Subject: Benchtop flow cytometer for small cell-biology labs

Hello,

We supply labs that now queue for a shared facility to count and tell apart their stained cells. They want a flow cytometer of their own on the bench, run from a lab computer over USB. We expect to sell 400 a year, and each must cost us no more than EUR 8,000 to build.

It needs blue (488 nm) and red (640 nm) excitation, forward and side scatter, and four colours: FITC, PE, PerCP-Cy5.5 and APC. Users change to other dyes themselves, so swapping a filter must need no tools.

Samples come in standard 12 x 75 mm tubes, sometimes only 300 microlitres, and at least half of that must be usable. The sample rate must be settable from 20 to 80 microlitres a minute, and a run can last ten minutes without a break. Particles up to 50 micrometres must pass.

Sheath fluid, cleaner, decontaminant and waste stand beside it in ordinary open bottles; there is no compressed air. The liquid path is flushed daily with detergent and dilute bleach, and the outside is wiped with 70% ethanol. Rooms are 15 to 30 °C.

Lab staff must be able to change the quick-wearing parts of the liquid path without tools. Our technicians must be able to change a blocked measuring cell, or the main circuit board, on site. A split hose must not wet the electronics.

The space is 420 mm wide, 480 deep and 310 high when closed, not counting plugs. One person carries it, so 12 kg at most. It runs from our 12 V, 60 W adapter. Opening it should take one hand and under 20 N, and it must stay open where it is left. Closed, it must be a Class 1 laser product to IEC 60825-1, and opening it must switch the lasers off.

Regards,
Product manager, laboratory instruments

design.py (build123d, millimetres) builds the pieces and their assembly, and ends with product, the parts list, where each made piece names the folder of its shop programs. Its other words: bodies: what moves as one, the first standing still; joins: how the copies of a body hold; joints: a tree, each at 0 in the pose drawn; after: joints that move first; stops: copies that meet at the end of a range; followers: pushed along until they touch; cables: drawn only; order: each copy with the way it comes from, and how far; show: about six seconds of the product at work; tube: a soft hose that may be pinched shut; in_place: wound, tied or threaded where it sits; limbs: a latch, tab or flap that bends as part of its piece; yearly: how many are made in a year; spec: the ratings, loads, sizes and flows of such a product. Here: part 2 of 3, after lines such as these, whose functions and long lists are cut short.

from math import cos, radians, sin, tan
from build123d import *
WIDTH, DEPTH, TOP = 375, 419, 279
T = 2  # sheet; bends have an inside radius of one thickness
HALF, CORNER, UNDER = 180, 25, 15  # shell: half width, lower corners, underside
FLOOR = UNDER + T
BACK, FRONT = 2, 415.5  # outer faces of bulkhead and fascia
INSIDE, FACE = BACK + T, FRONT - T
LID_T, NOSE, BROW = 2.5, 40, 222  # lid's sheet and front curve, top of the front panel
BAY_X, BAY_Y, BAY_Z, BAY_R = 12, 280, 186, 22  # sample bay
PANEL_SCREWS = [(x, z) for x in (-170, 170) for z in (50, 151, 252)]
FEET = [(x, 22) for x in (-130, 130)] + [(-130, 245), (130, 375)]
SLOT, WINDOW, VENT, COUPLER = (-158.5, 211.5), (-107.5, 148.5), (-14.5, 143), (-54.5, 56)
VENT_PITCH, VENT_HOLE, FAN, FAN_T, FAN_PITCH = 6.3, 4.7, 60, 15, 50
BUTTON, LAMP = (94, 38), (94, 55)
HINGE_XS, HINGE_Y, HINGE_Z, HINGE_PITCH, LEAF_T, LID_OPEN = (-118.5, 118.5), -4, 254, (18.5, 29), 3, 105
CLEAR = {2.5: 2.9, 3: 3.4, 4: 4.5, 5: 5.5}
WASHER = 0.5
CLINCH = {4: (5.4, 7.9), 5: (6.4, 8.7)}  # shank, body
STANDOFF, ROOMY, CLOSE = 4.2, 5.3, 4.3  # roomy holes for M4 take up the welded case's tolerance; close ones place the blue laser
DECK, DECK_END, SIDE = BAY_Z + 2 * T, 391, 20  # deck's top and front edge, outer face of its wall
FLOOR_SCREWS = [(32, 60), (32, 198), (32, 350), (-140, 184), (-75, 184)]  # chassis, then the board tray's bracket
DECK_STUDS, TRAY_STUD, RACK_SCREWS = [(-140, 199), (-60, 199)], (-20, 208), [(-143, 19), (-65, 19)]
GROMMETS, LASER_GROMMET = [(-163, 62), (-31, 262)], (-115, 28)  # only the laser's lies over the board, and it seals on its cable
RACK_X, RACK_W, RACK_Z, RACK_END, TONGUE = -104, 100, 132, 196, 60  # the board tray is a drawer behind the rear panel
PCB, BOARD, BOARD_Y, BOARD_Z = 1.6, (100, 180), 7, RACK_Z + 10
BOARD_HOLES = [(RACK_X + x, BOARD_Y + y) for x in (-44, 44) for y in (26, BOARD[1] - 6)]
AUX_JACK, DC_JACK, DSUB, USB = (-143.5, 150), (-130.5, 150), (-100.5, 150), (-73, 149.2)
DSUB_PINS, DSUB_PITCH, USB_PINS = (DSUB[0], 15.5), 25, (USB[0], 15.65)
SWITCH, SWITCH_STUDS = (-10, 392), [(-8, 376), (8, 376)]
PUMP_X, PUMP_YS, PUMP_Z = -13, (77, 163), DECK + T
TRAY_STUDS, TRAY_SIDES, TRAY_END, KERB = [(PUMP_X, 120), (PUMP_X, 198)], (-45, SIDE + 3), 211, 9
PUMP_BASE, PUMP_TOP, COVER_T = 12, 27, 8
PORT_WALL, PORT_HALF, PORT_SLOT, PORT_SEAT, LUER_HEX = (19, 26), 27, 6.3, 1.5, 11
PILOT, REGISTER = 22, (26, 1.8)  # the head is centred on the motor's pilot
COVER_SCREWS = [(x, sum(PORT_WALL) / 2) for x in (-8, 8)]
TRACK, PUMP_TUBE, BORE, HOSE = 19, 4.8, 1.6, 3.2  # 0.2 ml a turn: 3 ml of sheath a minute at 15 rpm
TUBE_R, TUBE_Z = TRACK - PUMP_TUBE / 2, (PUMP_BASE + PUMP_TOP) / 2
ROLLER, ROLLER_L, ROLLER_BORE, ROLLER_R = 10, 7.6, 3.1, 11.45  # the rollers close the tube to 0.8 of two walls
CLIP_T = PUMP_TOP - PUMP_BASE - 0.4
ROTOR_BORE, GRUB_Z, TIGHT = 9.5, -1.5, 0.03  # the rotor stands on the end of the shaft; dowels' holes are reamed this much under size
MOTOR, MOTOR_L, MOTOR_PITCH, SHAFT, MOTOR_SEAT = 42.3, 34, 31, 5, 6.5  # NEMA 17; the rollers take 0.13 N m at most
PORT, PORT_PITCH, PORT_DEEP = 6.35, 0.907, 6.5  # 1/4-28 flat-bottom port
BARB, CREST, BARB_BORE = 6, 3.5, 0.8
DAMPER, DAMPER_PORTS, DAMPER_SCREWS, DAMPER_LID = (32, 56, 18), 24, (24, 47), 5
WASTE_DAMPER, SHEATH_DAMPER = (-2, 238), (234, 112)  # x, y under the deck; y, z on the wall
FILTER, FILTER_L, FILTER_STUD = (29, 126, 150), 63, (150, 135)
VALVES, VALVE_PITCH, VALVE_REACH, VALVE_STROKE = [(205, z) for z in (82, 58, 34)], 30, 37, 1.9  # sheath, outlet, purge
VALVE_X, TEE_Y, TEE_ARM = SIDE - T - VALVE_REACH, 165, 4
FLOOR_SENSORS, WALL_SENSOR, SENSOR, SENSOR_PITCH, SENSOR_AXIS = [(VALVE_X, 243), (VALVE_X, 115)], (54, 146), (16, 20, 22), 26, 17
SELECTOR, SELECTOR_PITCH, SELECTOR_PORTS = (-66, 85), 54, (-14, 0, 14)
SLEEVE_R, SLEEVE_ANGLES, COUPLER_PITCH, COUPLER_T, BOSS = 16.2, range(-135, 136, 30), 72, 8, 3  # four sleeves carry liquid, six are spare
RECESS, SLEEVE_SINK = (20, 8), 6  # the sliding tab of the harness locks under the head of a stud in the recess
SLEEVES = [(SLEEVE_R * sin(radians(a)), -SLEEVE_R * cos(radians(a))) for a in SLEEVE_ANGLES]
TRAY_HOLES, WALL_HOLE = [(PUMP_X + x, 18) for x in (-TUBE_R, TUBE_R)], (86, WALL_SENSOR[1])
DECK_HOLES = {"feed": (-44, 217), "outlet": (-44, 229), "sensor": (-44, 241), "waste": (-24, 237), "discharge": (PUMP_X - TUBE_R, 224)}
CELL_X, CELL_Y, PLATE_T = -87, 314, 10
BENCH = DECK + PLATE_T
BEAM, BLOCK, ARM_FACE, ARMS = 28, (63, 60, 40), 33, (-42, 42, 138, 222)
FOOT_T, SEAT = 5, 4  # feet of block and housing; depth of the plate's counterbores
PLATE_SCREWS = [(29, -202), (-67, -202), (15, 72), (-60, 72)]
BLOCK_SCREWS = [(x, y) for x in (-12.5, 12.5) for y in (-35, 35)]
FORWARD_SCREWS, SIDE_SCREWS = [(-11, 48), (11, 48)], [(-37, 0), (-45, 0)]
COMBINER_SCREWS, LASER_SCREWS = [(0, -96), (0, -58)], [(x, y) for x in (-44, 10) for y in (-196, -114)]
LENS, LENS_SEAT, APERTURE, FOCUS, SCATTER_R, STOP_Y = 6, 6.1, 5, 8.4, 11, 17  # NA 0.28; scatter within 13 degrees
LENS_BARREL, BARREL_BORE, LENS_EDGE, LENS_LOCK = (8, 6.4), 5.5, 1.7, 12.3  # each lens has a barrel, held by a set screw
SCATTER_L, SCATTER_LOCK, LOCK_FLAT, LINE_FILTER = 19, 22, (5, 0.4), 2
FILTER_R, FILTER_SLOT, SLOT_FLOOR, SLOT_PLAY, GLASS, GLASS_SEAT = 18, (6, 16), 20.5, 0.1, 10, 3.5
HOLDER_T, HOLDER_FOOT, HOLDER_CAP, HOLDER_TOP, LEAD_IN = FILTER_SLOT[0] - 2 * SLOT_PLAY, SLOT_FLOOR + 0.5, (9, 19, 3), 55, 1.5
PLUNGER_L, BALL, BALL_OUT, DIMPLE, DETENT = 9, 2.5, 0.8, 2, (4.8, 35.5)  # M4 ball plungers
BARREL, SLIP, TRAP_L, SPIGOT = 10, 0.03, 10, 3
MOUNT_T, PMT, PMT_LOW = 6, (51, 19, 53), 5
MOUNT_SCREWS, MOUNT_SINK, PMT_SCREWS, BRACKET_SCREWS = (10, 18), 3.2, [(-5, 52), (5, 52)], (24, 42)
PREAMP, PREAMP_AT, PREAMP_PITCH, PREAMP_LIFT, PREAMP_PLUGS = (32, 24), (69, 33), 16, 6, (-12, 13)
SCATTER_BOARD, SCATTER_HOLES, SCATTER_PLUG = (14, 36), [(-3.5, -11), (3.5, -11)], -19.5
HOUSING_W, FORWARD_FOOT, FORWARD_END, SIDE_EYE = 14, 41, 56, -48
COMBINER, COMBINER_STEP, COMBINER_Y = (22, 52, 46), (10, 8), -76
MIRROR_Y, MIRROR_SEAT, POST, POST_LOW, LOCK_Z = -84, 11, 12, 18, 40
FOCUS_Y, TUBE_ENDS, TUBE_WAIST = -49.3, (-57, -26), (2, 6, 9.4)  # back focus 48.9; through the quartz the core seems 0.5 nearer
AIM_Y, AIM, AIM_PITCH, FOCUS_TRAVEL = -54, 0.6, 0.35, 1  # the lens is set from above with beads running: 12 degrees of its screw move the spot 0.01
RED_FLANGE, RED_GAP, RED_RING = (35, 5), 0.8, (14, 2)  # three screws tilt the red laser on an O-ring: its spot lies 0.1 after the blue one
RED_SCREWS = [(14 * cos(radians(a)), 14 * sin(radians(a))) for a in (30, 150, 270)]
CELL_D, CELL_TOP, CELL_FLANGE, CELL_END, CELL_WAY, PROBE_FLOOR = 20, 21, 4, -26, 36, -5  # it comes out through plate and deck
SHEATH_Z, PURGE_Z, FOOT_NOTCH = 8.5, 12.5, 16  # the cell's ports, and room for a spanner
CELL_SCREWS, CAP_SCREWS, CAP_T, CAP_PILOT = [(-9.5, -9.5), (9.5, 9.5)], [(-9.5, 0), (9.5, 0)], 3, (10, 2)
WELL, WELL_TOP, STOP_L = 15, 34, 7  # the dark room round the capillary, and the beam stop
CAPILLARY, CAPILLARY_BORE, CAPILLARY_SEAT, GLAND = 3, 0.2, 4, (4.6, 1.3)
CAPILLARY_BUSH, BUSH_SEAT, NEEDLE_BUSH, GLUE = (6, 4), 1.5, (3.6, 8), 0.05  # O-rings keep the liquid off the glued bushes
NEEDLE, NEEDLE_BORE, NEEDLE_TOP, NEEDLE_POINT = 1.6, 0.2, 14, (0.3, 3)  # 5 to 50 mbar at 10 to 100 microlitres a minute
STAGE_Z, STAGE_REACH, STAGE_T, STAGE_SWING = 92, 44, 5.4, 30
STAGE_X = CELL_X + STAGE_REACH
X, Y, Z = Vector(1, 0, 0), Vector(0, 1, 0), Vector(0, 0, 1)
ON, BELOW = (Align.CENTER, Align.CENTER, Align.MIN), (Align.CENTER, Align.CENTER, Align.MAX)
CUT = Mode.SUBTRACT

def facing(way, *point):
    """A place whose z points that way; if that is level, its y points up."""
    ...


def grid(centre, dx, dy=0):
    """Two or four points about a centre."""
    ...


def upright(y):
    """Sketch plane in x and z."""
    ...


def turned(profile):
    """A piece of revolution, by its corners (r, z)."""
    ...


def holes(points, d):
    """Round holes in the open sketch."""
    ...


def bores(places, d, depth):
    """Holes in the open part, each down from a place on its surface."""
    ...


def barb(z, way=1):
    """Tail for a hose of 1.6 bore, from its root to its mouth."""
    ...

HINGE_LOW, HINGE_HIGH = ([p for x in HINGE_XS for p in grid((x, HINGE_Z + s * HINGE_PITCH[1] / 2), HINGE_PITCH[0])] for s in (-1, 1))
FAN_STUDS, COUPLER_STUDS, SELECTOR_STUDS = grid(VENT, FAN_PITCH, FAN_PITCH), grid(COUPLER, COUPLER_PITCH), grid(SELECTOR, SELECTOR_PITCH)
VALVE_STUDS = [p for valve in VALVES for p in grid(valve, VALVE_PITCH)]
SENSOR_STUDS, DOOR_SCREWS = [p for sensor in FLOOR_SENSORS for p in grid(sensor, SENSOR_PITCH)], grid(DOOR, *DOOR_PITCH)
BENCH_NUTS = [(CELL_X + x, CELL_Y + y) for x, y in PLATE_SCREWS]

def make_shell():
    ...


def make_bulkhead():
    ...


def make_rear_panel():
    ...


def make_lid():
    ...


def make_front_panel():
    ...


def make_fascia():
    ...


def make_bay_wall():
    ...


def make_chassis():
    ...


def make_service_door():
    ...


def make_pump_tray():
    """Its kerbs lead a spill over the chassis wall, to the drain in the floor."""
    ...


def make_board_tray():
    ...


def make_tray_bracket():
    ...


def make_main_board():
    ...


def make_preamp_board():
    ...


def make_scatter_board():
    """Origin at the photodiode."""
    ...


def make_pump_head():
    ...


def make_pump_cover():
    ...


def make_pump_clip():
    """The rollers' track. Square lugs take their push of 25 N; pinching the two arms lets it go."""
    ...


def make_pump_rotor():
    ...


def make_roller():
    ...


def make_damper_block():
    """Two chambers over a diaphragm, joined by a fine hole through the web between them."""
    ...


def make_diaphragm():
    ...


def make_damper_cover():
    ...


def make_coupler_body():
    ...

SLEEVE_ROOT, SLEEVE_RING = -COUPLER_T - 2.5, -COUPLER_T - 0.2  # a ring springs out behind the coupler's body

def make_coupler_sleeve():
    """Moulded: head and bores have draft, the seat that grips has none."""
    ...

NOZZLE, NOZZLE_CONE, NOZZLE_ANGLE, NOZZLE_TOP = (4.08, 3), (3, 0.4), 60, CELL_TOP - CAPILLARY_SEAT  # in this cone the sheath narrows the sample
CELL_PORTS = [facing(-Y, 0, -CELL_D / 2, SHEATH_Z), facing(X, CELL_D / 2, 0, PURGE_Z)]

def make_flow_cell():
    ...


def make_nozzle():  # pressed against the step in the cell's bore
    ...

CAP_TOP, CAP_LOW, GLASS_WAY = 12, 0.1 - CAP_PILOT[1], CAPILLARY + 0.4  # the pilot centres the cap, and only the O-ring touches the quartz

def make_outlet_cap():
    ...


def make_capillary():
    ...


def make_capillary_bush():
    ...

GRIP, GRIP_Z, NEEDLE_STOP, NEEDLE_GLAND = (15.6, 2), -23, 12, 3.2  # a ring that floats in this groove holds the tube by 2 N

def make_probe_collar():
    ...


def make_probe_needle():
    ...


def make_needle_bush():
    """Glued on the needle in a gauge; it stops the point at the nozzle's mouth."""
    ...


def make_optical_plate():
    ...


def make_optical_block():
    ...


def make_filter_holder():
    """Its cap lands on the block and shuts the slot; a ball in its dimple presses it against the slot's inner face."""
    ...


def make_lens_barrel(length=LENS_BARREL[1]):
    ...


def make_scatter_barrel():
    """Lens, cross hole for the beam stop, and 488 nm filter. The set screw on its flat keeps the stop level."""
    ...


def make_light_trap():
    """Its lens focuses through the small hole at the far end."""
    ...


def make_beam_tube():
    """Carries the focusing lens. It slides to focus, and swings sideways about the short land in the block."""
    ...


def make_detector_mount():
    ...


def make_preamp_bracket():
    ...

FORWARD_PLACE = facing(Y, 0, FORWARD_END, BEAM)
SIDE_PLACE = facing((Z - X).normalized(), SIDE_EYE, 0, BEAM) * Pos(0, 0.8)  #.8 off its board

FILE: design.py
def make_forward_housing():
    start = BLOCK[1] / 2
    with BuildPart() as housing:
        with BuildSketch(Plane.YZ):
            Polygon((FORWARD_FOOT, 0), (FORWARD_END, 0), (FORWARD_END, BLOCK[2]), (start, BLOCK[2]), (start, FOOT_T + 1), (FORWARD_FOOT, FOOT_T + 1), align=None)
        extrude(amount=HOUSING_W / 2, both=True)
        with BuildSketch():
            with Locations((0, FORWARD_END)):
                Rectangle(2 * HOUSING_W + 2, FORWARD_END - FORWARD_FOOT, align=(Align.CENTER, Align.MAX))
            holes(FORWARD_SCREWS, CLEAR[3])
        extrude(amount=FOOT_T)
        bores(FORWARD_PLACE, 10, FORWARD_END - start)
        bores([FORWARD_PLACE * Pos(p) for p in SCATTER_HOLES], 2.5, 7)
    return housing.part


def make_side_housing():
    start = -BLOCK[0] / 2
    with BuildPart() as housing:
        with BuildSketch(Plane.XZ):
            Polygon((SIDE_EYE - 17, 0), (start, 0), (start, BEAM + 10), (SIDE_EYE + 10, BEAM + 10), (SIDE_EYE - 17, BEAM - 17), align=None)
        extrude(amount=HOUSING_W / 2, both=True)
        bores(facing(X, start, 0, BEAM), 10, 30)
        bores([SIDE_PLACE * Pos(p) for p in SCATTER_HOLES], 2.5, 7)
        bores([facing(-Z, x, y, 0) for x, y in SIDE_SCREWS], 3, 9)
    return housing.part


def make_combiner():
    wide, deep, high = COMBINER
    with BuildPart() as combiner:
        with Locations((0, COMBINER_Y)):
            Box(*COMBINER, align=ON)
        with Locations((0, COMBINER_Y + deep / 2, high)):
            Box(wide, *COMBINER_STEP, align=(Align.CENTER, Align.MAX, Align.MAX), mode=CUT)
        mouth = facing(Y, 0, COMBINER_Y + deep / 2, BEAM)
        bores(mouth, APERTURE, deep)
        with BuildSketch(mouth):
            SlotCenterToCenter(2 * AIM, BARREL)
        extrude(amount=TUBE_ENDS[0] - FOCUS_TRAVEL - mouth.position.Y, mode=CUT)
        for side, d in (-X, 3), (X, 4), (Z, 3):  # aiming screw, plunger, lock
            bores(facing(side, *(side * wide / 2 + Vector(0, AIM_Y, BEAM))), d, wide / 2)
        bores(Pos(0, MIRROR_Y, high), POST, high - POST_LOW)
        red = facing(-X, -wide / 2, MIRROR_Y, BEAM)
        bores(red, LENS, wide / 2)
        bores(red, RED_RING[0] + 2 * RED_RING[1], RED_GAP)
        bores([red * Pos(p) for p in RED_SCREWS], 3, 9)
        bores(facing(X, wide / 2, MIRROR_Y, LOCK_Z), 3, wide / 2)
        bores([facing(-Z, x, y, 0) for x, y in COMBINER_SCREWS], 3, 9)
    return combiner.part


def make_laser_flange():
    with BuildPart() as flange:
        with BuildSketch():
            Circle(RED_FLANGE[0] / 2)
            holes((0, 0), 8)  # M8 x 0.75 for the red laser
            holes(RED_SCREWS, CLEAR[3])
        extrude(amount=-RED_FLANGE[1])
    return flange.part


def make_mirror_post():
    """Origin on the beam. It is turned by its slot to bring the red beam near the blue one, then locked"""
    with BuildPart() as post:
        with Locations((0, 0, POST_LOW - BEAM)):
            Cylinder(POST / 2 - SLIP, COMBINER[2] - POST_LOW, align=ON)
        Cylinder(2, 2 * POST, rotation=(90, 45, 0), mode=CUT)
        with Locations((POST / 2 - 1, 0, 0)):
            Box(POST, POST, MIRROR_SEAT, mode=CUT)
        with Locations((0, 0, COMBINER[2] - BEAM)):
            Box(2, POST, 3, mode=CUT)
    return post.part


# ---- Standard parts

def screw(d, length, head, high, key=None, dome=0):
    with BuildPart() as part:
        Cylinder(d / 2, length, align=BELOW)
        chamfer(part.edges().sort_by(Axis.Z)[0], 0.12 * d)
        with BuildSketch(Plane.XZ):
            with BuildLine():
                crown, rim = (head * (0.22 if dome else 0.45), high), (head / 2, high * (1 - (dome or 0.1)))
                Polyline(crown, (0, high), (0, 0), (head / 2, 0), rim)
                RadiusArc(crown, rim, head / 2)
            make_face()
        revolve(axis=Axis.Z)
        with BuildSketch(Plane.XY.offset(high)):
            if key:
                RegularPolygon(key / 2, 6, major_radius=False)
            else:
                Rectangle(d, d / 5)
                Rectangle(d / 5, d)
        extrude(amount=-0.55 * high, mode=CUT)
    return part.part


def make_cap_screw(d, length):
    head, key = {2.5: (4.5, 2), 3: (5.5, 2.5), 4: (7, 3)}[d]
    return screw(d, length, head, d, key)


def make_shoulder_screw():
    with BuildPart() as part:
        with Locations((0, 0, 6)):
            add(screw(4, 14, 9, 4, 2.5))
        Cylinder(2.5, 6, align=ON)
    return part.part


def make_pin(d, length, edge=None):
    with BuildPart() as pin:
        Cylinder(d / 2, length, align=ON)
        chamfer(pin.edges().filter_by(GeomType.CIRCLE), edge or d / 10)
    return pin.part


def make_stud(length):
    return turned([(0, 0), (2, 0), (2, length - 0.5), (1.5, length), (0, length)])


def make_set_screw(length=4):
    with BuildPart() as part:
        add(turned([(0, -length), (1.15, -length), (1.5, 0.35 - length), (1.5, 0), (0, 0)]))
        with BuildSketch():
            RegularPolygon(0.75, 6, major_radius=False)
        extrude(amount=-1.5, mode=CUT)
    return part.part


def make_nut(d, flats, high):
    with BuildPart() as nut:
        with BuildSketch():
            RegularPolygon(flats / 2, 6, major_radius=False)
            holes((0, 0), d)
        extrude(amount=high)
    return nut.part


def make_lock_nut():
    with BuildPart() as nut:
        add([make_nut(4, 7, 3.2), turned([(2, 3.2), (3.3, 3.2), (2.8, 5), (2, 5)])])
    return nut.part


def make_clinch_nut(d):
    shank, body = CLINCH[d]
    return turned([(d / 2, -0.9), (shank / 2, -0.9), (shank / 2, 0), (body / 2, 0), (body / 2, 2), (d / 2, 2)])


def make_ring(bore, outside, high):
    return turned([(bore / 2, 0), (outside / 2, 0), (outside / 2, high), (bore / 2, high)])


def make_o_ring(bore, cord=1):
    with BuildPart() as ring:
        Torus((bore + cord) / 2, cord / 2)
    return ring.part


def make_clip_nut():
    with BuildPart() as clip:
        with Locations((-1.5, 0, 0.5)):
            Box(13, 13, T + 1, align=BELOW)
        Box(14, 13, T, align=BELOW, mode=CUT)
        with Locations((0, 0, -T)):
            Cylinder(3.5, 4.5, align=BELOW)
        Hole(2.5)
        bores(Pos(0, 0, 0.5), 6, 1)
    return clip.part


def make_foot():
    with BuildPart() as foot:
        add(turned([(5.5, -UNDER), (14.5, -UNDER), (15, 0), (2.65, 0), (2.65, -4.2), (5.5, -4.2)]))
        fillet(foot.edges().filter_by(GeomType.CIRCLE).group_by(Axis.Z)[0].sort_by(SortBy.RADIUS)[-1], 1.5)
    return foot.part


def make_grommet(bore=12, groove=16, rim=20):
    steps = [(bore, -T - 1.5), (rim, -T - 1.5), (rim, -T), (groove, -T), (groove, 0), (rim, 0), (rim, 1.5), (bore, 1.5)]
    return turned([(d / 2, z) for d, z in steps])


def make_plunger_body():
    with BuildPart() as body:
        Cylinder(2, PLUNGER_L, align=BELOW)
        chamfer(body.edges().filter_by(GeomType.CIRCLE), 0.32)
        bores(Pos(), 2.467, 0.15)  # this lip keeps the ball
        bores(Pos(0, 0, -0.15), BALL + 0.1, 5.4)
        with Locations((0, 0, -PLUNGER_L)):
            Box(4, 0.6, 1.4, mode=CUT)
    return body.part


def make_plunger_ball():
    with BuildPart() as ball:
        with Locations((0, 0, BALL_OUT - BALL / 2)):
            Sphere(BALL / 2)
    return ball.part


def make_screw_lock():  # 4-40
    with BuildPart() as lock:
        add(make_nut(2.6, 4.8, 5))
        Cylinder(1.425, 6, align=BELOW)
    return lock.part


# ---- Bought units

def hinge_axle(play, start, sweep):
    """The axle with its stop key, or the room for them in the knuckles."""
    with BuildPart() as axle:
        with Locations(Plane.YZ):
            Cylinder(2.5 + play, 36 + 2 * play)
        with BuildSketch(Plane.XY.rotated((start, 0, 0))):
            Rectangle(36 + 2 * play, 3.8 + play, align=(Align.CENTER, Align.MIN))
        revolve(axis=Axis.X, revolution_arc=sweep)
    return axle.part


def hinge_plate(side):
    with BuildPart() as plate:
        with BuildSketch(upright(BACK - HINGE_Y)):
            with Locations((0, side * 13)):
                RectangleRounded(39, 14, 3.5)
            holes(grid((0, side * HINGE_PITCH[1] / 2), HINGE_PITCH[0]), 4.3)
        extrude(amount=LEAF_T)
    return plate.part


def make_hinge_fixed_leaf():
    with BuildPart() as leaf:
        with BuildSketch(Plane.YZ.offset(14.7), Plane.YZ.offset(-20.2)):
            Circle(5)
            Polygon((-4, -2.8), (3, -15), (6, -15), (6, -2), (0, 0), align=None)
        extrude(amount=5.5)
        add(hinge_plate(-1))
        add(hinge_axle(0.04, -10, 55 + LID_OPEN), mode=CUT)
    return leaf.part


def make_hinge_moving_leaf():
    with BuildPart() as leaf:
        with BuildSketch(Plane.YZ):
            Circle(4.5)
            Polygon((-3.2, 3.1), (4, 0), (6, 6), (6, 10.3), (3, 10.3), align=None)
        extrude(amount=14.5, both=True)
        add([hinge_plate(1), hinge_axle(0, 0, 45)])
    return leaf.part


def make_fan_frame():
    with BuildPart() as frame:
        with BuildSketch():
            RectangleRounded(FAN, FAN, 4)
            holes((0, 0), FAN - 3)
            holes(grid((0, 0), FAN_PITCH, FAN_PITCH), 4.3)
        extrude(amount=FAN_T)
        Cylinder(14.5, 2.4, align=ON)
        with PolarLocations(21.5, 3, -90):
            Box(15, 3.8, 2.4, align=ON)
    return frame.part


def make_fan_rotor():
    with BuildPart() as rotor:
        with Locations((0, 0, 8.6)):
            Cylinder(14.5, 11.8)
            with PolarLocations(20, 7):
                Box(13.6, 14, 1, rotation=(40, 0, 0))
    return rotor.part


def make_motor():
    with BuildPart() as motor:
        Box(MOTOR, MOTOR, MOTOR_L, align=BELOW)
        chamfer(motor.edges().filter_by(Axis.Z), 4.5)
        Cylinder(PILOT / 2, 2, align=ON)
        bores(Pos(0, 0, 2), SHAFT + 0.06, 10)
        bores(grid((0, 0), MOTOR_PITCH, MOTOR_PITCH), 3, 4.5)
    return motor.part


def make_motor_shaft():
    with BuildPart() as shaft:
        with Locations((0, 0, 24)):
            Cylinder(SHAFT / 2 - 0.005, 32, align=BELOW)
            with Locations((0, -SHAFT / 2)):
                Box(SHAFT, 1, 15, align=BELOW, mode=CUT)
    return shaft.part


def make_jack(neck, bore, body):
    """Panel socket: shoulder behind the panel at z = 0, nut in front."""
    return turned([(0, -14), (body / 2, -14), (body / 2, 0), (neck / 2, 0), (neck / 2, 6), (bore / 2, 6), (bore / 2, -5),
                   *([(1.2, -5), (1.2, 4), (0, 4)] if bore > 5 else [(0, -5)])])


def make_d_socket():  # DE-9
    low = BOARD_Z + PCB - DSUB[1]
    with BuildPart() as socket:
        Box(30.8, -2 * low, 13, align=BELOW)
        with BuildSketch() as shell:
            Trapezoid(16.8, 7.9, 80, rotation=180)
            fillet(shell.vertices(), 2.2)
        extrude(amount=6.2)
        bores(grid((0, 0), DSUB_PITCH), 2.85, 5)
        bores([Pos(2.77 * k / 2, -1.42 if k % 2 else 1.42, 6.2) for k in range(-4, 5)], 1.3, 5)
    return socket.part


def make_usb_socket():  # USB type B
    with BuildPart() as socket:
        Box(12, 2 * (USB[1] - BOARD_Z - PCB), 16.4, align=BELOW)
        with BuildSketch() as mouth:
            Rectangle(8.5, 7.8)
            chamfer(mouth.vertices().group_by(Axis.Y)[-1], 1.5)
            Rectangle(5.6, 3.2, mode=CUT)
        extrude(amount=-9, mode=CUT)
    return socket.part


def make_button_body():
    with BuildPart() as body:
        add(turned([(0, -18), (5, -18), (5, -12), (6, -12), (6, 0), (7, 0), (7, 0.7), (6.2, 1.5), (4.6, 1.5), (4.6, -2.5), (0, -2.5)]))
        with Locations((-1.5, 0, -18), (1.5, 0, -18)):
            Box(0.5, 2.2, 5, align=BELOW)
    return body.part


def make_lamp():
    with BuildPart() as lamp:
        Cylinder(1.5, 5.16, align=ON)
        fillet(lamp.edges().sort_by(Axis.Z)[-1], 1.4)
        Cylinder(1.9, 1, align=ON)
        with GridLocations(2.5, 0, 2, 1):
            Box(0.5, 0.5, 4, align=BELOW)
    return lamp.part


def make_lid_switch():
    with BuildPart() as switch:
        with Locations(SWITCH):
            Box(50, 18, 32, align=ON)
        fillet(switch.edges().group_by(Axis.Z)[-1], 2)
        with BuildSketch():
            with Locations((0, SWITCH[1] - 12)):
                RectangleRounded(28, 20, 3)
            holes(SWITCH_STUDS, CLEAR[4])
        extrude(amount=3)
    return switch.part


# 6 % luer lock to ISO 80369-7, both halves as they sit when joined
LUER_FEMALE = [(3.35, 2), (3.35, 9.8), (3.89, 9.8), (3.89, 11), (2.155, 11), (1.915, 3)]
LUER_MALE = [(BARB_BORE / 2, 4.8), (1.97, 4.8), (2.21, 12.8), (3.9, 12.8), (3.9, 7), (5.25, 7), (5.25, 15)]
PLUG_ROOT, SOCKET_ROOT, FITTING_ROOT, LONG_ROOT = 17, -8.5, 11.5, 32.5  # the cell's long fittings have hexagon and barb outside the block


def make_luer_socket():
    neck = PORT_WALL[0] - PORT_WALL[1] - 0.3
    with BuildPart() as socket:
        add(turned([*barb(SOCKET_ROOT, -1)[::-1], (4.5, SOCKET_ROOT), (4.5, neck), (3, neck), (3, 0), *LUER_FEMALE, (BARB_BORE / 2, 3)]))
        add(make_nut(5, LUER_HEX, 4))
    return socket.part


def make_luer_plug():
    return turned(LUER_MALE + [(2, 15), (2, PLUG_ROOT), *barb(PLUG_ROOT)])


def make_sheath_filter():
    end = 15 - FILTER_L
    return turned([(r, z - FILTER_L) for r, z in LUER_MALE] + [(8, end), (8, end + 3), (6.5, end + 3), (6.5, 2), *LUER_FEMALE,
                  (1.915, 0), (5.3, 0), (5.3, end + 2), (BARB_BORE / 2, end + 2)])


def make_filter_clip():
    reach, drop = FILTER[0] - SIDE, FILTER[2] - FILTER_STUD[1]
    with BuildPart() as clip:
        with BuildSketch(Plane.XZ):
            Circle(7.8)
            with Locations((-reach, 4)):
                Rectangle(2, drop + 9, align=(Align.MIN, Align.MAX))
            Circle(6.5, mode=CUT)
            Rectangle(10, 11.6, align=(Align.MIN, Align.CENTER), mode=CUT)
        extrude(amount=5, both=True)
        bores(facing(-X, -reach, 0, -drop), CLEAR[4], 2)
    return clip.part


def make_barb_fitting(root=FITTING_ROOT):
    """1/4-28; it seals on the port's floor at z = 0."""
    with BuildPart() as fitting:
        add(turned([(BARB_BORE / 2, 0), (2.5, 0), (2.5, 1.6), (PORT / 2, 2.2), (PORT / 2, root), *barb(root)]))
        with Locations((0, 0, root - 4)):
            add(make_nut(4, 8, 4))
    return fitting.part


def make_pressure_sensor():
    """The liquid runs through it, along y."""
    with BuildPart() as sensor:
        with BuildSketch():
            RectangleRounded(SENSOR_PITCH + 10, SENSOR[1], 3)
            holes(grid((0, 0), SENSOR_PITCH), CLEAR[4])
        extrude(amount=3)
        Box(*SENSOR, align=ON)
        ports = [facing(side, *(side * SENSOR[1] / 2 + Z * SENSOR_AXIS)) for side in (Y, -Y)]
        with Locations(ports):
            add(turned([(BARB_BORE / 2, 0), *barb(0)]))
        bores(ports[0], BARB_BORE, SENSOR[1])
    return sensor.part


def make_tee():
    with BuildPart() as tee:
        ports = [facing(side, *(side * TEE_ARM)) for side in (Z, -Z, Y)]
        Box(4, 2 * TEE_ARM, 2 * TEE_ARM)
        with Locations(ports):
            add(turned([(BARB_BORE / 2, 0), *barb(0)]))
        bores(ports, BARB_BORE, TEE_ARM + 0.5)
    return tee.part


def make_pinch_valve():
    with BuildPart() as valve:
        with BuildSketch():
            SlotOverall(VALVE_PITCH + 12, 22)
            holes(grid((0, 0), VALVE_PITCH), CLEAR[4])
        extrude(amount=3)
        Cylinder(9, 30, align=ON)
        Cylinder(7, VALVE_REACH + 6, align=ON)
        with Locations((0, 3, VALVE_REACH)):
            Box(20, 6 + HOSE + 2, HOSE, mode=CUT)
        bores(Pos(0, 0, VALVE_REACH - HOSE / 2), 5.1, 12)
    return valve.part


def make_selector_valve():
    with BuildPart() as valve:
        with BuildSketch():
            RectangleRounded(SELECTOR_PITCH + 12, 26, 3)
            holes(grid((0, 0), SELECTOR_PITCH), CLEAR[4])
        extrude(amount=3)
        Box(42, 26, 22, align=ON)
        with Locations([(x, 0) for x in SELECTOR_PORTS]):
            Cylinder(6.5, 46, align=ON)
        ports = [facing(-Y, x, -13, 12) for x in SELECTOR_PORTS] + [facing(Y, SELECTOR_PORTS[2], 13, 12)]
        with Locations(ports):
            add(turned([(BARB_BORE / 2, 0), *barb(0)]))
        bores(ports, BARB_BORE, 13)
    return valve.part


def make_hose(points, d=HOSE, radius=6):
    with BuildPart() as hose:
        with BuildLine() as path:
            FilletPolyline(points, radius=radius)
        with BuildSketch(Plane(points[0], z_dir=Vector(points[1]) - Vector(points[0]))):
            Circle(d / 2)
            Circle(BORE / 2, mode=CUT)
        sweep(path=path.wire())
    return hose.part


def make_pump_tube():
    with BuildPart() as tube:
        with BuildSketch(Plane.XZ):
            with Locations((-TUBE_R, 0)):
                Circle(PUMP_TUBE / 2)
                Circle(BORE / 2, mode=CUT)
        revolve(axis=Axis.Z, revolution_arc=180)
        extrude(tube.faces().filter_by(GeomType.PLANE), PORT_WALL[1] - PORT_SEAT + SOCKET_ROOT, dir=Y)
    return tube.part


def make_sample_tube():  # 12 x 75
    with BuildPart() as tube:
        for r, mode in (6, Mode.ADD), (5.1, CUT):
            with Locations((0, 0, 6)):
                Sphere(r, mode=mode)
                Cylinder(r, 69, align=ON, mode=mode)
    return tube.part


def make_lens(bulge):
    with BuildPart() as lens:
        with BuildSketch(Plane.XZ):
            with BuildLine():
                TangentArc((0, 1.5 + bulge), (LENS / 2, 1.5), tangent=(1, 0))
                Polyline((LENS / 2, 1.5), (LENS / 2, 0), (0, 0), (0, 1.5 + bulge))
            make_face()
        revolve(axis=Axis.Z)
    return lens.part


def make_tile(*size):
    with BuildPart() as tile:
        Box(*size, align=ON)
    return tile.part


def make_photomultiplier():
    start = ARM_FACE + MOUNT_T
    with BuildPart() as module:
        with Locations((start + PMT[0] / 2, 0, PMT_LOW)):
            Box(*PMT, align=ON)
        chamfer(module.edges().filter_by(Axis.X), 0.5)
        bores(facing(-X, start, 0, BEAM), 8, 2)  # window
        bores([facing(-X, start, y, z) for y, z in PMT_SCREWS], 3, 5)
        with BuildSketch(upright(-PMT[1] / 2)):  # its cover's seam and cross-head screws
            with Locations((start + PMT[0] / 2, PMT_LOW + PMT[2] / 2)):
                RectangleRounded(PMT[0] - 3, PMT[2] - 3, 3)
                RectangleRounded(PMT[0] - 4, PMT[2] - 4, 2.5, mode=CUT)
                with Locations(grid((0, 0), 0, PMT[2] - 11)):
                    Circle(2.2)
                    Circle(1.9, mode=CUT)
                    Rectangle(2.2, 0.5)
                    Rectangle(0.5, 2.2)
        extrude(amount=-0.4, mode=CUT)
    return module.part


def make_blue_laser():
    with BuildPart() as laser:
        with Locations((-17, -155)):
            Box(70, 102, 40, align=ON)
        chamfer(laser.edges().group_by(Axis.Z)[-1], 1)
        bores(facing(Y, 0, -104, BEAM), 4, 3)
        bores([facing(-Z, x, y, 0) for x, y in LASER_SCREWS], 4, 8)
    return laser.part


def make_red_laser():
    return turned([(0, -3), (2, -3), (2, -4.5), (4, -4.5), (4, 0), (10, 0), (10, 12), (8, 12), (8, 28), (9.5, 28), (9.5, 40), (7, 40), (7, 50), (0, 50)])


# ---- Places

OPTICS = Pos(CELL_X, CELL_Y, BENCH)
ARM_PLACES = [OPTICS * Rot(0, 0, angle) for angle in ARMS]
PREAMP_PLACES = [arm * facing(-Y, PREAMP_AT[0], -PMT[1] / 2 - PREAMP_LIFT, PREAMP_AT[1]) for arm in ARM_PLACES]
EYES = [OPTICS * FORWARD_PLACE, OPTICS * SIDE_PLACE]
MIRROR = OPTICS * Pos(0, MIRROR_Y, BEAM) * Rot(0, 0, 135)
RED_LASER = OPTICS * facing(-X, -COMBINER[0] / 2 - RED_GAP - RED_FLANGE[1], MIRROR_Y, BEAM)
BEAM_TUBE, AIMING = OPTICS * facing(-Y, 0, TUBE_ENDS[0], BEAM), OPTICS * Pos(0, AIM_Y, BEAM)
SCATTER_BARRELS = [OPTICS * facing(-side, *(side * SCATTER_R + Z * BEAM)) for side in (Y, -X)]
PLUNGERS = [arm * facing(-X, FILTER_R + FILTER_SLOT[0] / 2, *DETENT) for arm in ARM_PLACES] + [AIMING * facing(-X, (BARREL + BALL_OUT) / 2 - SLIP, 0, 0)]
BALL_IN = BALL_OUT - SLOT_PLAY - (DIMPLE + BALL) / 2 + BALL * sin(radians(45))  # how far its dimple presses a ball in
SENSORS = [Pos(*FLOOR_SENSORS[0], FLOOR), Pos(*FLOOR_SENSORS[1], FLOOR), facing(-X, SIDE - T, *WALL_SENSOR) * Rot(0, 0, 90)]  # cell, waste, sheath
TEE = Pos(VALVE_X, TEE_Y, VALVES[1][1])
HINGES = [Pos(x, HINGE_Y, HINGE_Z) for x in HINGE_XS]
FAN_PLACE = facing(Y, VENT[0], INSIDE, VENT[1])
PUMPS = [Pos(PUMP_X, y, PUMP_Z) * Rot(0, 0, turn) for y, turn in zip(PUMP_YS, (180, 0))]  # sheath, waste
ROLLERS = [pump * Rot(0, 0, angle) * Pos(ROLLER_R, 0, TUBE_Z) for pump in PUMPS for angle in (90, 210, 330)]
PUMP_PORTS = [pump * facing(Y, x, PORT_WALL[1] - PORT_SEAT, TUBE_Z) for pump in PUMPS for x in (TUBE_R, -TUBE_R)]  # in, out
FILTER_IN = facing(-Y, *FILTER)
FILTER_OUT = FILTER_IN * Pos(0, 0, -FILTER_L)
DAMPERS = [facing(X, SIDE - T, *SHEATH_DAMPER) * Rot(0, 0, -90), Pos(*WASTE_DAMPER, DECK - T)]
FITTINGS = [damper * Pos(x, y, -PORT_DEEP) for damper in DAMPERS for x, y in grid((0, 0), 0, DAMPER_PORTS)]
FITTINGS += [OPTICS * Pos(0, 0, BLOCK[2] + CAP_TOP - PORT_DEEP)]
LONG_FITTINGS = [OPTICS * port * Pos(0, 0, -PORT_DEEP) for port in CELL_PORTS]
VALVE_PLACES = [facing(-X, SIDE - T, *valve) for valve in VALVES]
COUPLER_PLACE = facing(-Y, COUPLER[0], INSIDE, COUPLER[1])
SLEEVE_PLACES = [COUPLER_PLACE * Pos(p) for p in SLEEVES]
SELECTOR_PLACE = Pos(*SELECTOR, FLOOR)
STAGE = Pos(STAGE_X, CELL_Y, STAGE_Z)


def at(place, x=0, y=0, z=0):
    return tuple((place * Pos(x, y, z)).position)


def way(place, x=0, y=0, z=0):
    return tuple(Vector(at(place, x, y, z)) - place.position)


def supply_line(k):
    sleeve, x = SLEEVE_PLACES[3 + k], SELECTOR_PORTS[k]
    return [at(sleeve, z=SLEEVE_ROOT), at(sleeve, z=-22), at(SELECTOR_PLACE, x, -28, 12), at(SELECTOR_PLACE, x, -13, 12)]


def sensor_port(k, side, out=0):
    return at(SENSORS[k], 0, side * (SENSOR[1] / 2 + out), SENSOR_AXIS)


def through_deck(name, *heights):
    return [(*DECK_HOLES[name], z) for z in heights]


HOSE_Z, LOOP_X, FEED_Y, FEED_Z = PUMP_Z + TUBE_Z, 42, CELL_Y - 48, BENCH + SHEATH_Z
DAMPER_IN, DAMPER_OUT = (y for y, _ in grid(SHEATH_DAMPER, DAMPER_PORTS))
HOSES = {  # the three valves lie next to the cell, so that they shut it off from both dampers
    "suction": [at(SELECTOR_PLACE, 14, 13, 12), at(SELECTOR_PLACE, 14, 33, 12), (-40, 118, 90), (TRAY_HOLES[0][0], 45, 148),
                (*TRAY_HOLES[0], 182), (*TRAY_HOLES[0], HOSE_Z), at(PUMP_PORTS[0], z=PLUG_ROOT)],
    "pressure": [at(PUMP_PORTS[1], z=PLUG_ROOT), (*TRAY_HOLES[1], HOSE_Z), (*TRAY_HOLES[1], 182), (1, 30, 167), sensor_port(2, -1, 14), sensor_port(2, -1)],
    "filter": [sensor_port(2, 1), (SIDE - T - SENSOR_AXIS, *WALL_HOLE), (FILTER[0], *WALL_HOLE), at(FILTER_IN, z=27), at(FILTER_IN, z=PLUG_ROOT)],
    "damper": [at(FILTER_OUT, z=SOCKET_ROOT), at(FILTER_OUT, z=-26), (LOOP_X, DAMPER_IN, 134), (LOOP_X, DAMPER_IN, SHEATH_DAMPER[1]),
               at(FITTINGS[0], z=FITTING_ROOT)],
    "feed": [at(FITTINGS[1], z=FITTING_ROOT), (LOOP_X, DAMPER_OUT, SHEATH_DAMPER[1]), (LOOP_X, DAMPER_OUT, VALVES[0][1]),
             (VALVE_X, DAMPER_OUT, VALVES[0][1]), (VALVE_X, 185, VALVES[0][1]), (-44, 185, 110), *through_deck("feed", 150, FEED_Z),
             (-68, 245, FEED_Z), (-68, FEED_Y, FEED_Z), (CELL_X, FEED_Y, FEED_Z), at(LONG_FITTINGS[0], z=LONG_ROOT)],
    "outlet": [at(FITTINGS[4], z=FITTING_ROOT), at(OPTICS, z=71), (-76, 262, 268), *through_deck("outlet", 255, 95),
               (VALVE_X, 240, VALVES[1][1]), at(TEE, y=TEE_ARM)],
    "sensor": [at(LONG_FITTINGS[1], z=LONG_ROOT), at(LONG_FITTINGS[1], z=48), (-44, 288, BENCH), *through_deck("sensor", BENCH, 120),
               (VALVE_X, 270, 60), sensor_port(0, 1, 17), sensor_port(0, 1)],
    "purge": [sensor_port(0, -1), (VALVE_X, TEE_Y, VALVES[2][1]), at(TEE, z=-TEE_ARM)],
    "waste": [at(TEE, z=TEE_ARM), at(TEE, z=50), *through_deck("waste", 160, 218), at(FITTINGS[2], z=36.5), at(FITTINGS[2], z=FITTING_ROOT)],
    "return": [at(FITTINGS[3], z=FITTING_ROOT), (WASTE_DAMPER[0], 250, HOSE_Z), at(PUMP_PORTS[2], z=46), at(PUMP_PORTS[2], z=PLUG_ROOT)],
    "discharge": [at(PUMP_PORTS[3], z=PLUG_ROOT), *through_deck("discharge", HOSE_Z, 110), (-34, 170, 40), sensor_port(1, 1, 16), sensor_port(1, 1)],
    "drain": [sensor_port(1, -1), sensor_port(1, -1, 45), at(SLEEVE_PLACES[7], z=-26), at(SLEEVE_PLACES[7], z=SLEEVE_ROOT)]}

if __name__ == "__main__":
    m25x6, m3x8, m3x10, m3x12, m3x25, m4x12 = (make_cap_screw(*size) for size in [(2.5, 6), (3, 8), (3, 10), (3, 12), (3, 25), (4, 12)])
    floor_screw, button_screw = (screw(4, length, 7.6, 2.2, 2.5, 0.85) for length in (6, 8))
    pan_screw = screw(5, 10, 9.5, 3.7, dome=0.55)
    nut, clinch_nut, stud, lens, washer = make_lock_nut(), make_clinch_nut(4), make_stud(12), make_lens(0.96), make_ring(3.2, 7, WASHER)
    bracket_screws = [arm * facing(-Y, ARM_FACE + MOUNT_T / 2, -PMT[1] / 2 - 1, z) for arm in ARM_PLACES for z in BRACKET_SCREWS]
    rear_studs = [facing(Y, x, BACK, z) for x, z in DECK_STUDS + [TRAY_STUD]]
    deck_studs = [Pos(*p, DECK - T) for p in TRAY_STUDS + SWITCH_STUDS]
    wall_studs = [facing(-X, SIDE, *p) for p in VALVE_STUDS] + [facing(X, SIDE - T, *FILTER_STUD)]
    floor_studs = [Pos(*p, UNDER) for p in SELECTOR_STUDS]
    sensor_studs = [place * Pos(*p, -T) for place in SENSORS for p in grid((0, 0), SENSOR_PITCH)]
    hose_grommets = [*[Pos(*p, DECK) for p in DECK_HOLES.values()], facing(X, SIDE, *WALL_HOLE), *[Pos(*p, PUMP_Z) for p in TRAY_HOLES]]
    aux_jack, dc_jack = (facing(-Y, x, INSIDE + T, z) for x, z in (AUX_JACK, DC_JACK))

    button = facing(Y, BUTTON[0], FRONT, BUTTON[1])
    assembly = Compound(children=[
        make_shell(),  # Shell-1
        make_bulkhead(),  # Bulkhead-1
        make_bay_wall(),  # Bay wall-1
        make_front_panel(),  # Front panel-1
        make_fascia(),  # Fascia-1
        make_rear_panel(),  # Rear panel-1
        make_lid(),  # Lid-1
        *[hinge * make_hinge_fixed_leaf() for hinge in HINGES],  # Hinge fixed leaf
        *[hinge * make_hinge_moving_leaf() for hinge in HINGES],  # Hinge moving leaf
        *[facing(-Y, x, BACK - LEAF_T, z) * button_screw for x, z in HINGE_LOW + HINGE_HIGH],  # Hinge screw
        *[facing(Y, x, INSIDE, z) * clinch_nut for x, z in HINGE_LOW],  # Hinge nut
        *[facing(Y, x, BACK + LID_T, z) * clinch_nut for x, z in HINGE_HIGH],  # Hinge nut
        *[facing(-Y, x, BACK, z) * Rot(0, 0, 180 * (x < 0)) * make_clip_nut() for x, z in PANEL_SCREWS],  # Clip nut
        *[facing(-Y, x, 0, z) * pan_screw for x, z in PANEL_SCREWS],  # Panel screw
        *[Pos(*p, UNDER) * make_foot() for p in FEET],  # Foot
        *[facing(-Z, *p, UNDER - 4.2) * pan_screw for p in FEET],  # Foot screw
        *[Pos(*p, FLOOR) * make_clinch_nut(5) for p in FEET],  # Foot nut
        *[facing(-Z, *p, UNDER) * clinch_nut for p in FLOOR_SCREWS],  # Floor nut
        *[Pos(*p, FLOOR + T) * floor_screw for p in FLOOR_SCREWS],  # Floor screw
        *[place * stud for place in rear_studs],  # Rear stud
        *[place * Pos(0, 0, 2 * T) * nut for place in rear_studs],  # Rear nut
        button * make_button_body(),  # Button body-1
        button * Pos(0, 0, -1) * make_pin(9, 2.8),  # Power button-1
        button * Pos(0, 0, -2 * T - 3) * make_nut(12, 14, 3),  # Button nut-1
        facing(Y, LAMP[0], FACE - T - 1, LAMP[1]) * make_lamp(),  # Lamp-1
        facing(-Y, SWITCH[0], DEPTH - LID_T, BROW + 9) * make_tile(40, 10, 28),  # Lid magnet-1
        FAN_PLACE * make_fan_frame(),  # Fan frame-1
        FAN_PLACE * make_fan_rotor(),  # Fan rotor-1
        *[facing(Y, x, BACK, z) * make_stud(25) for x, z in FAN_STUDS],  # Fan stud
        *[facing(Y, x, INSIDE + FAN_T, z) * nut for x, z in FAN_STUDS],  # Fan nut
        make_tray_bracket(),  # Tray bracket-1
        make_board_tray(),  # Board tray-1
        *[facing(-Z, *p, DECK - 2 * T) * clinch_nut for p in RACK_SCREWS],  # Tray nut
        *[Pos(*p, DECK) * button_screw for p in RACK_SCREWS],  # Tray screw
        *[Pos(*p, RACK_Z) * make_ring(3, STANDOFF, BOARD_Z - RACK_Z) for p in BOARD_HOLES],  # Board standoff
        Pos(0, 0, BOARD_Z) * make_main_board(),  # Main board-1
        *[Pos(*p, BOARD_Z + PCB) * m3x8 for p in BOARD_HOLES],  # Board screw
        facing(-Y, DSUB[0], INSIDE + T, DSUB[1]) * make_d_socket(),  # D socket-1
        *[facing(-Y, x, INSIDE, z) * washer for x, z in grid(DSUB, DSUB_PITCH)],  # Lock washer
        *[facing(-Y, x, INSIDE - WASHER, z) * make_screw_lock() for x, z in grid(DSUB, DSUB_PITCH)],  # Screw lock
        facing(-Y, USB[0], INSIDE - 1, USB[1]) * make_usb_socket(),  # USB socket-1
        dc_jack * make_jack(8, 5.7, 11),  # Power jack-1
        dc_jack * Pos(0, 0, T) * make_ring(8, 10.5, 2),  # Power jack nut-1
        aux_jack * make_jack(6, 3.6, 9),  # Level jack-1
        aux_jack * Pos(0, 0, T) * make_ring(6, 8, 2),  # Level jack nut-1
        COUPLER_PLACE * make_coupler_body(),  # Coupler body-1
        *[place * make_coupler_sleeve() for place in SLEEVE_PLACES],  # Coupler sleeve
        COUPLER_PLACE * Pos(0, 0, BOSS - RECESS[1]) * make_ring(4.3, 9, 0.8),  # Latch washer-1
        COUPLER_PLACE * Pos(0, 0, BOSS - RECESS[1] + 0.8) * make_shoulder_screw(),  # Latch stud-1
        COUPLER_PLACE * facing(-Z, 0, 0, -COUPLER_T) * make_nut(4, 7, 3.2),  # Latch nut-1
        *[facing(Y, x, BACK, z) * make_stud(18) for x, z in COUPLER_STUDS],  # Coupler stud
        *[facing(Y, x, INSIDE + COUPLER_T, z) * nut for x, z in COUPLER_STUDS],  # Coupler nut
        SELECTOR_PLACE * make_selector_valve(),  # Selector valve-1
        *[place * stud for place in floor_studs],  # Selector stud
        *[place * Pos(0, 0, T + 3) * nut for place in floor_studs],  # Selector nut
        make_chassis(),  # Chassis-1
        *[place * stud for place in deck_studs + wall_studs],  # Chassis stud
        *[place * Pos(0, 0, T + grip) * nut for place, grip in zip(deck_studs + wall_studs, [T, T, *8 * [3], 2])],  # Chassis nut
        *[Pos(*p, DECK) * make_grommet() for p in GROMMETS],  # Grommet
        facing(X, SIDE, DAMPER_OUT, VALVES[0][1]) * make_grommet(),  # Grommet-3
        Pos(*LASER_GROMMET, DECK) * make_grommet(6),  # Laser grommet-1
        *[place * make_grommet(HOSE, 7, 10) for place in hose_grommets],  # Hose grommet
        make_service_door(),  # Service door-1
        *[facing(-X, SIDE - T, *p) * clinch_nut for p in DOOR_SCREWS],  # Door nut
        *[facing(X, SIDE + T, *p) * button_screw for p in DOOR_SCREWS],  # Door screw
        SENSORS[0] * make_pressure_sensor(),  # Pressure sensor-1
        *[place * make_pressure_sensor() for place in SENSORS[1:]],  # Line sensor
        *[place * stud for place in sensor_studs],  # Sensor stud
        *[place * Pos(0, 0, T + 3) * nut for place in sensor_studs],  # Sensor nut
        Pos(0, 0, DECK) * make_lid_switch(),  # Lid switch-1
        make_pump_tray(),  # Pump tray-1
        *[pump * Pos(0, 0, -T) * make_motor() for pump in PUMPS],  # Motor
        *[pump * Pos(0, 0, -T) * make_motor_shaft() for pump in PUMPS],  # Motor shaft
        *[pump * make_pump_head() for pump in PUMPS],  # Pump head
        *[pump * Pos(*p, MOTOR_SEAT) * m3x12 for pump in PUMPS for p in grid((0, 0), MOTOR_PITCH, MOTOR_PITCH)],  # Motor screw
        *[pump * Pos(0, 0, TUBE_Z) * make_pump_rotor() for pump in PUMPS],  # Pump rotor
        *[pump * facing(-Y, 0, -6, TUBE_Z + GRUB_Z) * make_set_screw() for pump in PUMPS],  # Set screw
        *[place * make_roller() for place in ROLLERS],  # Roller
        *[place * Pos(0, 0, -7) * make_pin(3, 14) for place in ROLLERS],  # Roller pin
        *[pump * Pos(0, 0, TUBE_Z) * make_pump_tube() for pump in PUMPS],  # Pump tube
        *[pump * Pos(0, 0, TUBE_Z - CLIP_T / 2) * make_pump_clip() for pump in PUMPS],  # Pump clip
        *[pump * Pos(0, 0, PUMP_TOP) * make_pump_cover() for pump in PUMPS],  # Pump cover
        *[pump * Pos(0, 0, PUMP_TOP) * make_ring(4, 8, COVER_T) for pump in PUMPS],  # Pump bush
        *[pump * Pos(*p, PUMP_TOP + COVER_T - SEAT) * m3x10 for pump in PUMPS for p in COVER_SCREWS],  # Cover screw
        *[place * make_luer_socket() for place in PUMP_PORTS + [FILTER_OUT]],  # Luer socket
        *[place * make_luer_plug() for place in PUMP_PORTS + [FILTER_IN]],  # Luer plug
        FILTER_IN * make_sheath_filter(),  # Sheath filter-1
        Pos(FILTER[0], FILTER_STUD[0], FILTER[2]) * make_filter_clip(),  # Filter clip-1
        *[place * make_damper_block() for place in DAMPERS],  # Damper block
        *[place * Pos(0, 0, -DAMPER[2]) * make_diaphragm() for place in DAMPERS],  # Diaphragm
        *[place * Pos(0, 0, -DAMPER[2] - DAMPER_LID) * make_damper_cover() for place in DAMPERS],  # Damper cover
        *[place * Pos(*p, T) * m3x25 for place in DAMPERS for p in grid((0, 0), *DAMPER_SCREWS)],  # Damper screw
        *[place * make_barb_fitting() for place in FITTINGS],  # Barb fitting
        *[place * make_barb_fitting(LONG_ROOT) for place in LONG_FITTINGS],  # Long fitting
        TEE * make_tee(),  # Tee-1
        *[place * make_pinch_valve() for place in VALVE_PLACES],  # Pinch valve
        *[place * Pos(0, 0, VALVE_REACH - HOSE / 2 - 12) * make_pin(5, 12) for place in VALVE_PLACES],  # Valve plunger
        make_hose(supply_line(0)),  # Decontaminant hose-1
        make_hose(supply_line(1)),  # Cleaner hose-1
        make_hose(supply_line(2)),  # Sheath hose-1
        make_hose(HOSES["suction"]),  # Suction hose-1
        make_hose(HOSES["filter"]),  # Filter hose-1
        make_hose(HOSES["damper"]),  # Damper hose-1
        make_hose(HOSES["feed"]),  # Feed hose-1
        make_hose(HOSES["outlet"]),  # Outlet hose-1
        make_hose(HOSES["return"]),  # Return hose-1
        make_hose(HOSES["drain"]),  # Drain hose-1
        make_hose(HOSES["pressure"]),  # Pressure hose-1
        make_hose(HOSES["sensor"]),  # Sensor hose-1
        make_hose(HOSES["purge"]),  # Purge hose-1
        make_hose(HOSES["waste"]),  # Waste hose-1
        make_hose(HOSES["discharge"]),  # Discharge hose-1
        OPTICS * make_optical_plate(),  # Optical plate-1
        *[OPTICS * Pos(*p, -SEAT) * m4x12 for p in PLATE_SCREWS],  # Plate screw
        *[facing(-Z, *p, z) * clinch_nut for p, z in zip(BENCH_NUTS, [DECK - T, DECK - T, BAY_Z, BAY_Z])],  # Plate nut
        OPTICS * make_optical_block(),  # Optical block-1
        *[OPTICS * Pos(*p, FOOT_T) * washer for p in BLOCK_SCREWS + FORWARD_SCREWS],  # Block washer
        *[OPTICS * Pos(*p, FOOT_T + WASHER) * m3x12 for p in BLOCK_SCREWS + FORWARD_SCREWS],  # Block screw
        OPTICS * make_flow_cell(),  # Flow cell-1
        OPTICS * Pos(0, 0, NOZZLE_TOP) * make_nozzle(),  # Nozzle-1
        *[OPTICS * facing(-Z, *p, -CELL_FLANGE) * m3x10 for p in CELL_SCREWS],  # Cell screw
        OPTICS * Pos(0, 0, CELL_TOP - CAPILLARY_SEAT) * make_capillary(),  # Capillary-1
        OPTICS * Pos(0, 0, BLOCK[2] - CAP_PILOT[1] + GLAND[1] / 2) * make_o_ring(CAPILLARY),  # Capillary seal-1
        OPTICS * Pos(0, 0, CELL_TOP - BUSH_SEAT - GLAND[1] / 2) * make_o_ring(CAPILLARY),  # Capillary seal-2
        OPTICS * Pos(0, 0, CELL_TOP - BUSH_SEAT) * make_capillary_bush(),  # Capillary bush-1
        OPTICS * Pos(0, 0, BLOCK[2]) * make_outlet_cap(),  # Outlet cap-1
        *[OPTICS * Pos(*p, BLOCK[2] + CAP_T) * m3x8 for p in CAP_SCREWS],  # Cap screw
        OPTICS * Pos(0, 0, CELL_END) * make_probe_collar(),  # Probe collar-1
        OPTICS * Pos(0, 0, PROBE_FLOOR - 0.4) * make_o_ring(4),  # Probe seal-1
        OPTICS * Pos(0, 0, NEEDLE_TOP) * make_probe_needle(),  # Probe needle-1
        OPTICS * Pos(0, 0, CELL_END + NEEDLE_STOP - NEEDLE_BUSH[1]) * make_needle_bush(),  # Needle bush-1
        OPTICS * Pos(0, 0, CELL_END + NEEDLE_STOP + GLAND[1] / 2) * make_o_ring(1.5),  # Needle seal-1
        OPTICS * Pos(0, 0, CELL_END + GRIP_Z - 0.25) * make_o_ring(11.5, 1.5),  # Tube O-ring-1
        *[arm * facing(X, FOCUS, 0, BEAM) * lens for arm in ARM_PLACES],  # Lens
        *[OPTICS * facing(side, *(side * SCATTER_R + Z * BEAM)) * lens for side in (Y, -X)],  # Lens
        *[arm * facing(-X, ARM_FACE - TRAP_L + SPIGOT, 0, BEAM) * lens for arm in ARM_PLACES],  # Lens
        *[arm * facing(-X, ARM_FACE - TRAP_L, 0, BEAM) * make_light_trap() for arm in ARM_PLACES],  # Light trap
        *[arm * facing(-X, FOCUS, 0, BEAM) * make_lens_barrel() for arm in ARM_PLACES],  # Lens barrel
        *[place * make_scatter_barrel() for place in SCATTER_BARRELS],  # Scatter barrel
        *[place * Pos(0, 0, -SCATTER_L) * make_pin(LENS, LINE_FILTER, 0.1) for place in SCATTER_BARRELS],  # Scatter filter
        *[arm * Pos(FILTER_R, 0) * make_filter_holder() for arm in ARM_PLACES],  # Filter holder
        *[arm * facing(-X, FILTER_R - HOLDER_T / 2 + GLASS_SEAT, 0, BEAM) * make_pin(GLASS, 3, 0.2) for arm in ARM_PLACES],  # Optical filter
        *[place * make_plunger_body() for place in PLUNGERS],  # Plunger body
        *[place * Pos(0, 0, -pressed) * make_plunger_ball() for place, pressed in zip(PLUNGERS, 4 * [BALL_IN] + [BALL_OUT / 2])],  # Plunger ball
        OPTICS * facing(X, -STOP_L / 2, STOP_Y, BEAM) * make_pin(1.5, STOP_L),  # Beam stop-1
        *[arm * make_detector_mount() for arm in ARM_PLACES],  # Detector mount
        *[arm * facing(X, ARM_FACE + MOUNT_T - MOUNT_SINK, 0, z) * m3x8 for arm in ARM_PLACES for z in MOUNT_SCREWS],  # Mount screw
        *[arm * make_photomultiplier() for arm in ARM_PLACES],
        *[arm * facing(-X, ARM_FACE, *p) * m3x10 for arm in ARM_PLACES for p in PMT_SCREWS],  # Detector screw
        *[arm * make_preamp_bracket() for arm in ARM_PLACES],  # Preamp bracket
        *[place * make_ring(2.7, 6, WASHER) for place in bracket_screws],  # Bracket washer
        *[place * Pos(0, 0, WASHER) * m25x6 for place in bracket_screws],  # Bracket screw
        *[place * Pos(*p, -PREAMP_LIFT) * make_ring(2.5, STANDOFF, PREAMP_LIFT) for place in PREAMP_PLACES for p in grid((0, 0), 0, PREAMP_PITCH)],  # Preamp standoff
        *[place * make_preamp_board() for place in PREAMP_PLACES],  # Preamp board
        *[place * Pos(*p, PCB) * m25x6 for place in PREAMP_PLACES for p in grid((0, 0), 0, PREAMP_PITCH)],  # Preamp screw
        OPTICS * make_forward_housing(),  # Forward housing-1
        OPTICS * make_side_housing(),  # Side housing-1
        EYES[0] * make_scatter_board(),  # Scatter board-1
        EYES[1] * make_scatter_board(),  # Side scatter board-1
        *[eye * Pos(*p, PCB) * m25x6 for eye in EYES for p in SCATTER_HOLES],  # Scatter screw
        OPTICS * make_combiner(),  # Combiner-1
        *[OPTICS * facing(-Z, *p, SEAT - PLATE_T) * m3x12 for p in COMBINER_SCREWS + SIDE_SCREWS],  # Housing screw
        MIRROR * make_mirror_post(),  # Mirror post-1
        MIRROR * facing(X, -1, 0, 0) * make_tile(10, 10, 1),  # Dichroic mirror-1
        OPTICS * facing(X, POST / 2 + 3.98, MIRROR_Y, LOCK_Z) * make_set_screw(),  # Set screw-3
        AIMING * Pos(0, 0, BARREL / 2 - SLIP + 4) * make_set_screw(),  # Set screw-4
        AIMING * facing(-X, SLIP - BARREL / 2 - 8, 0, 0) * make_set_screw(8),  # Aiming screw-1
        *[arm * Pos(LENS_LOCK, 0, BEAM + LENS_BARREL[0] / 2 - SLIP + 4) * make_set_screw() for arm in ARM_PLACES],  # Barrel screw
        *[OPTICS * Pos(side * SCATTER_LOCK + Z * (BEAM + LENS_BARREL[0] / 2 - LOCK_FLAT[1] + 4)) * make_set_screw() for side in (Y, -X)],  # Barrel screw
        BEAM_TUBE * make_beam_tube(),  # Beam tube-1
        BEAM_TUBE * Pos(0, 0, TUBE_ENDS[0] - FOCUS_Y) * make_lens(0.2),  # Focusing lens-1
        RED_LASER * make_red_laser(),  # Red laser-1
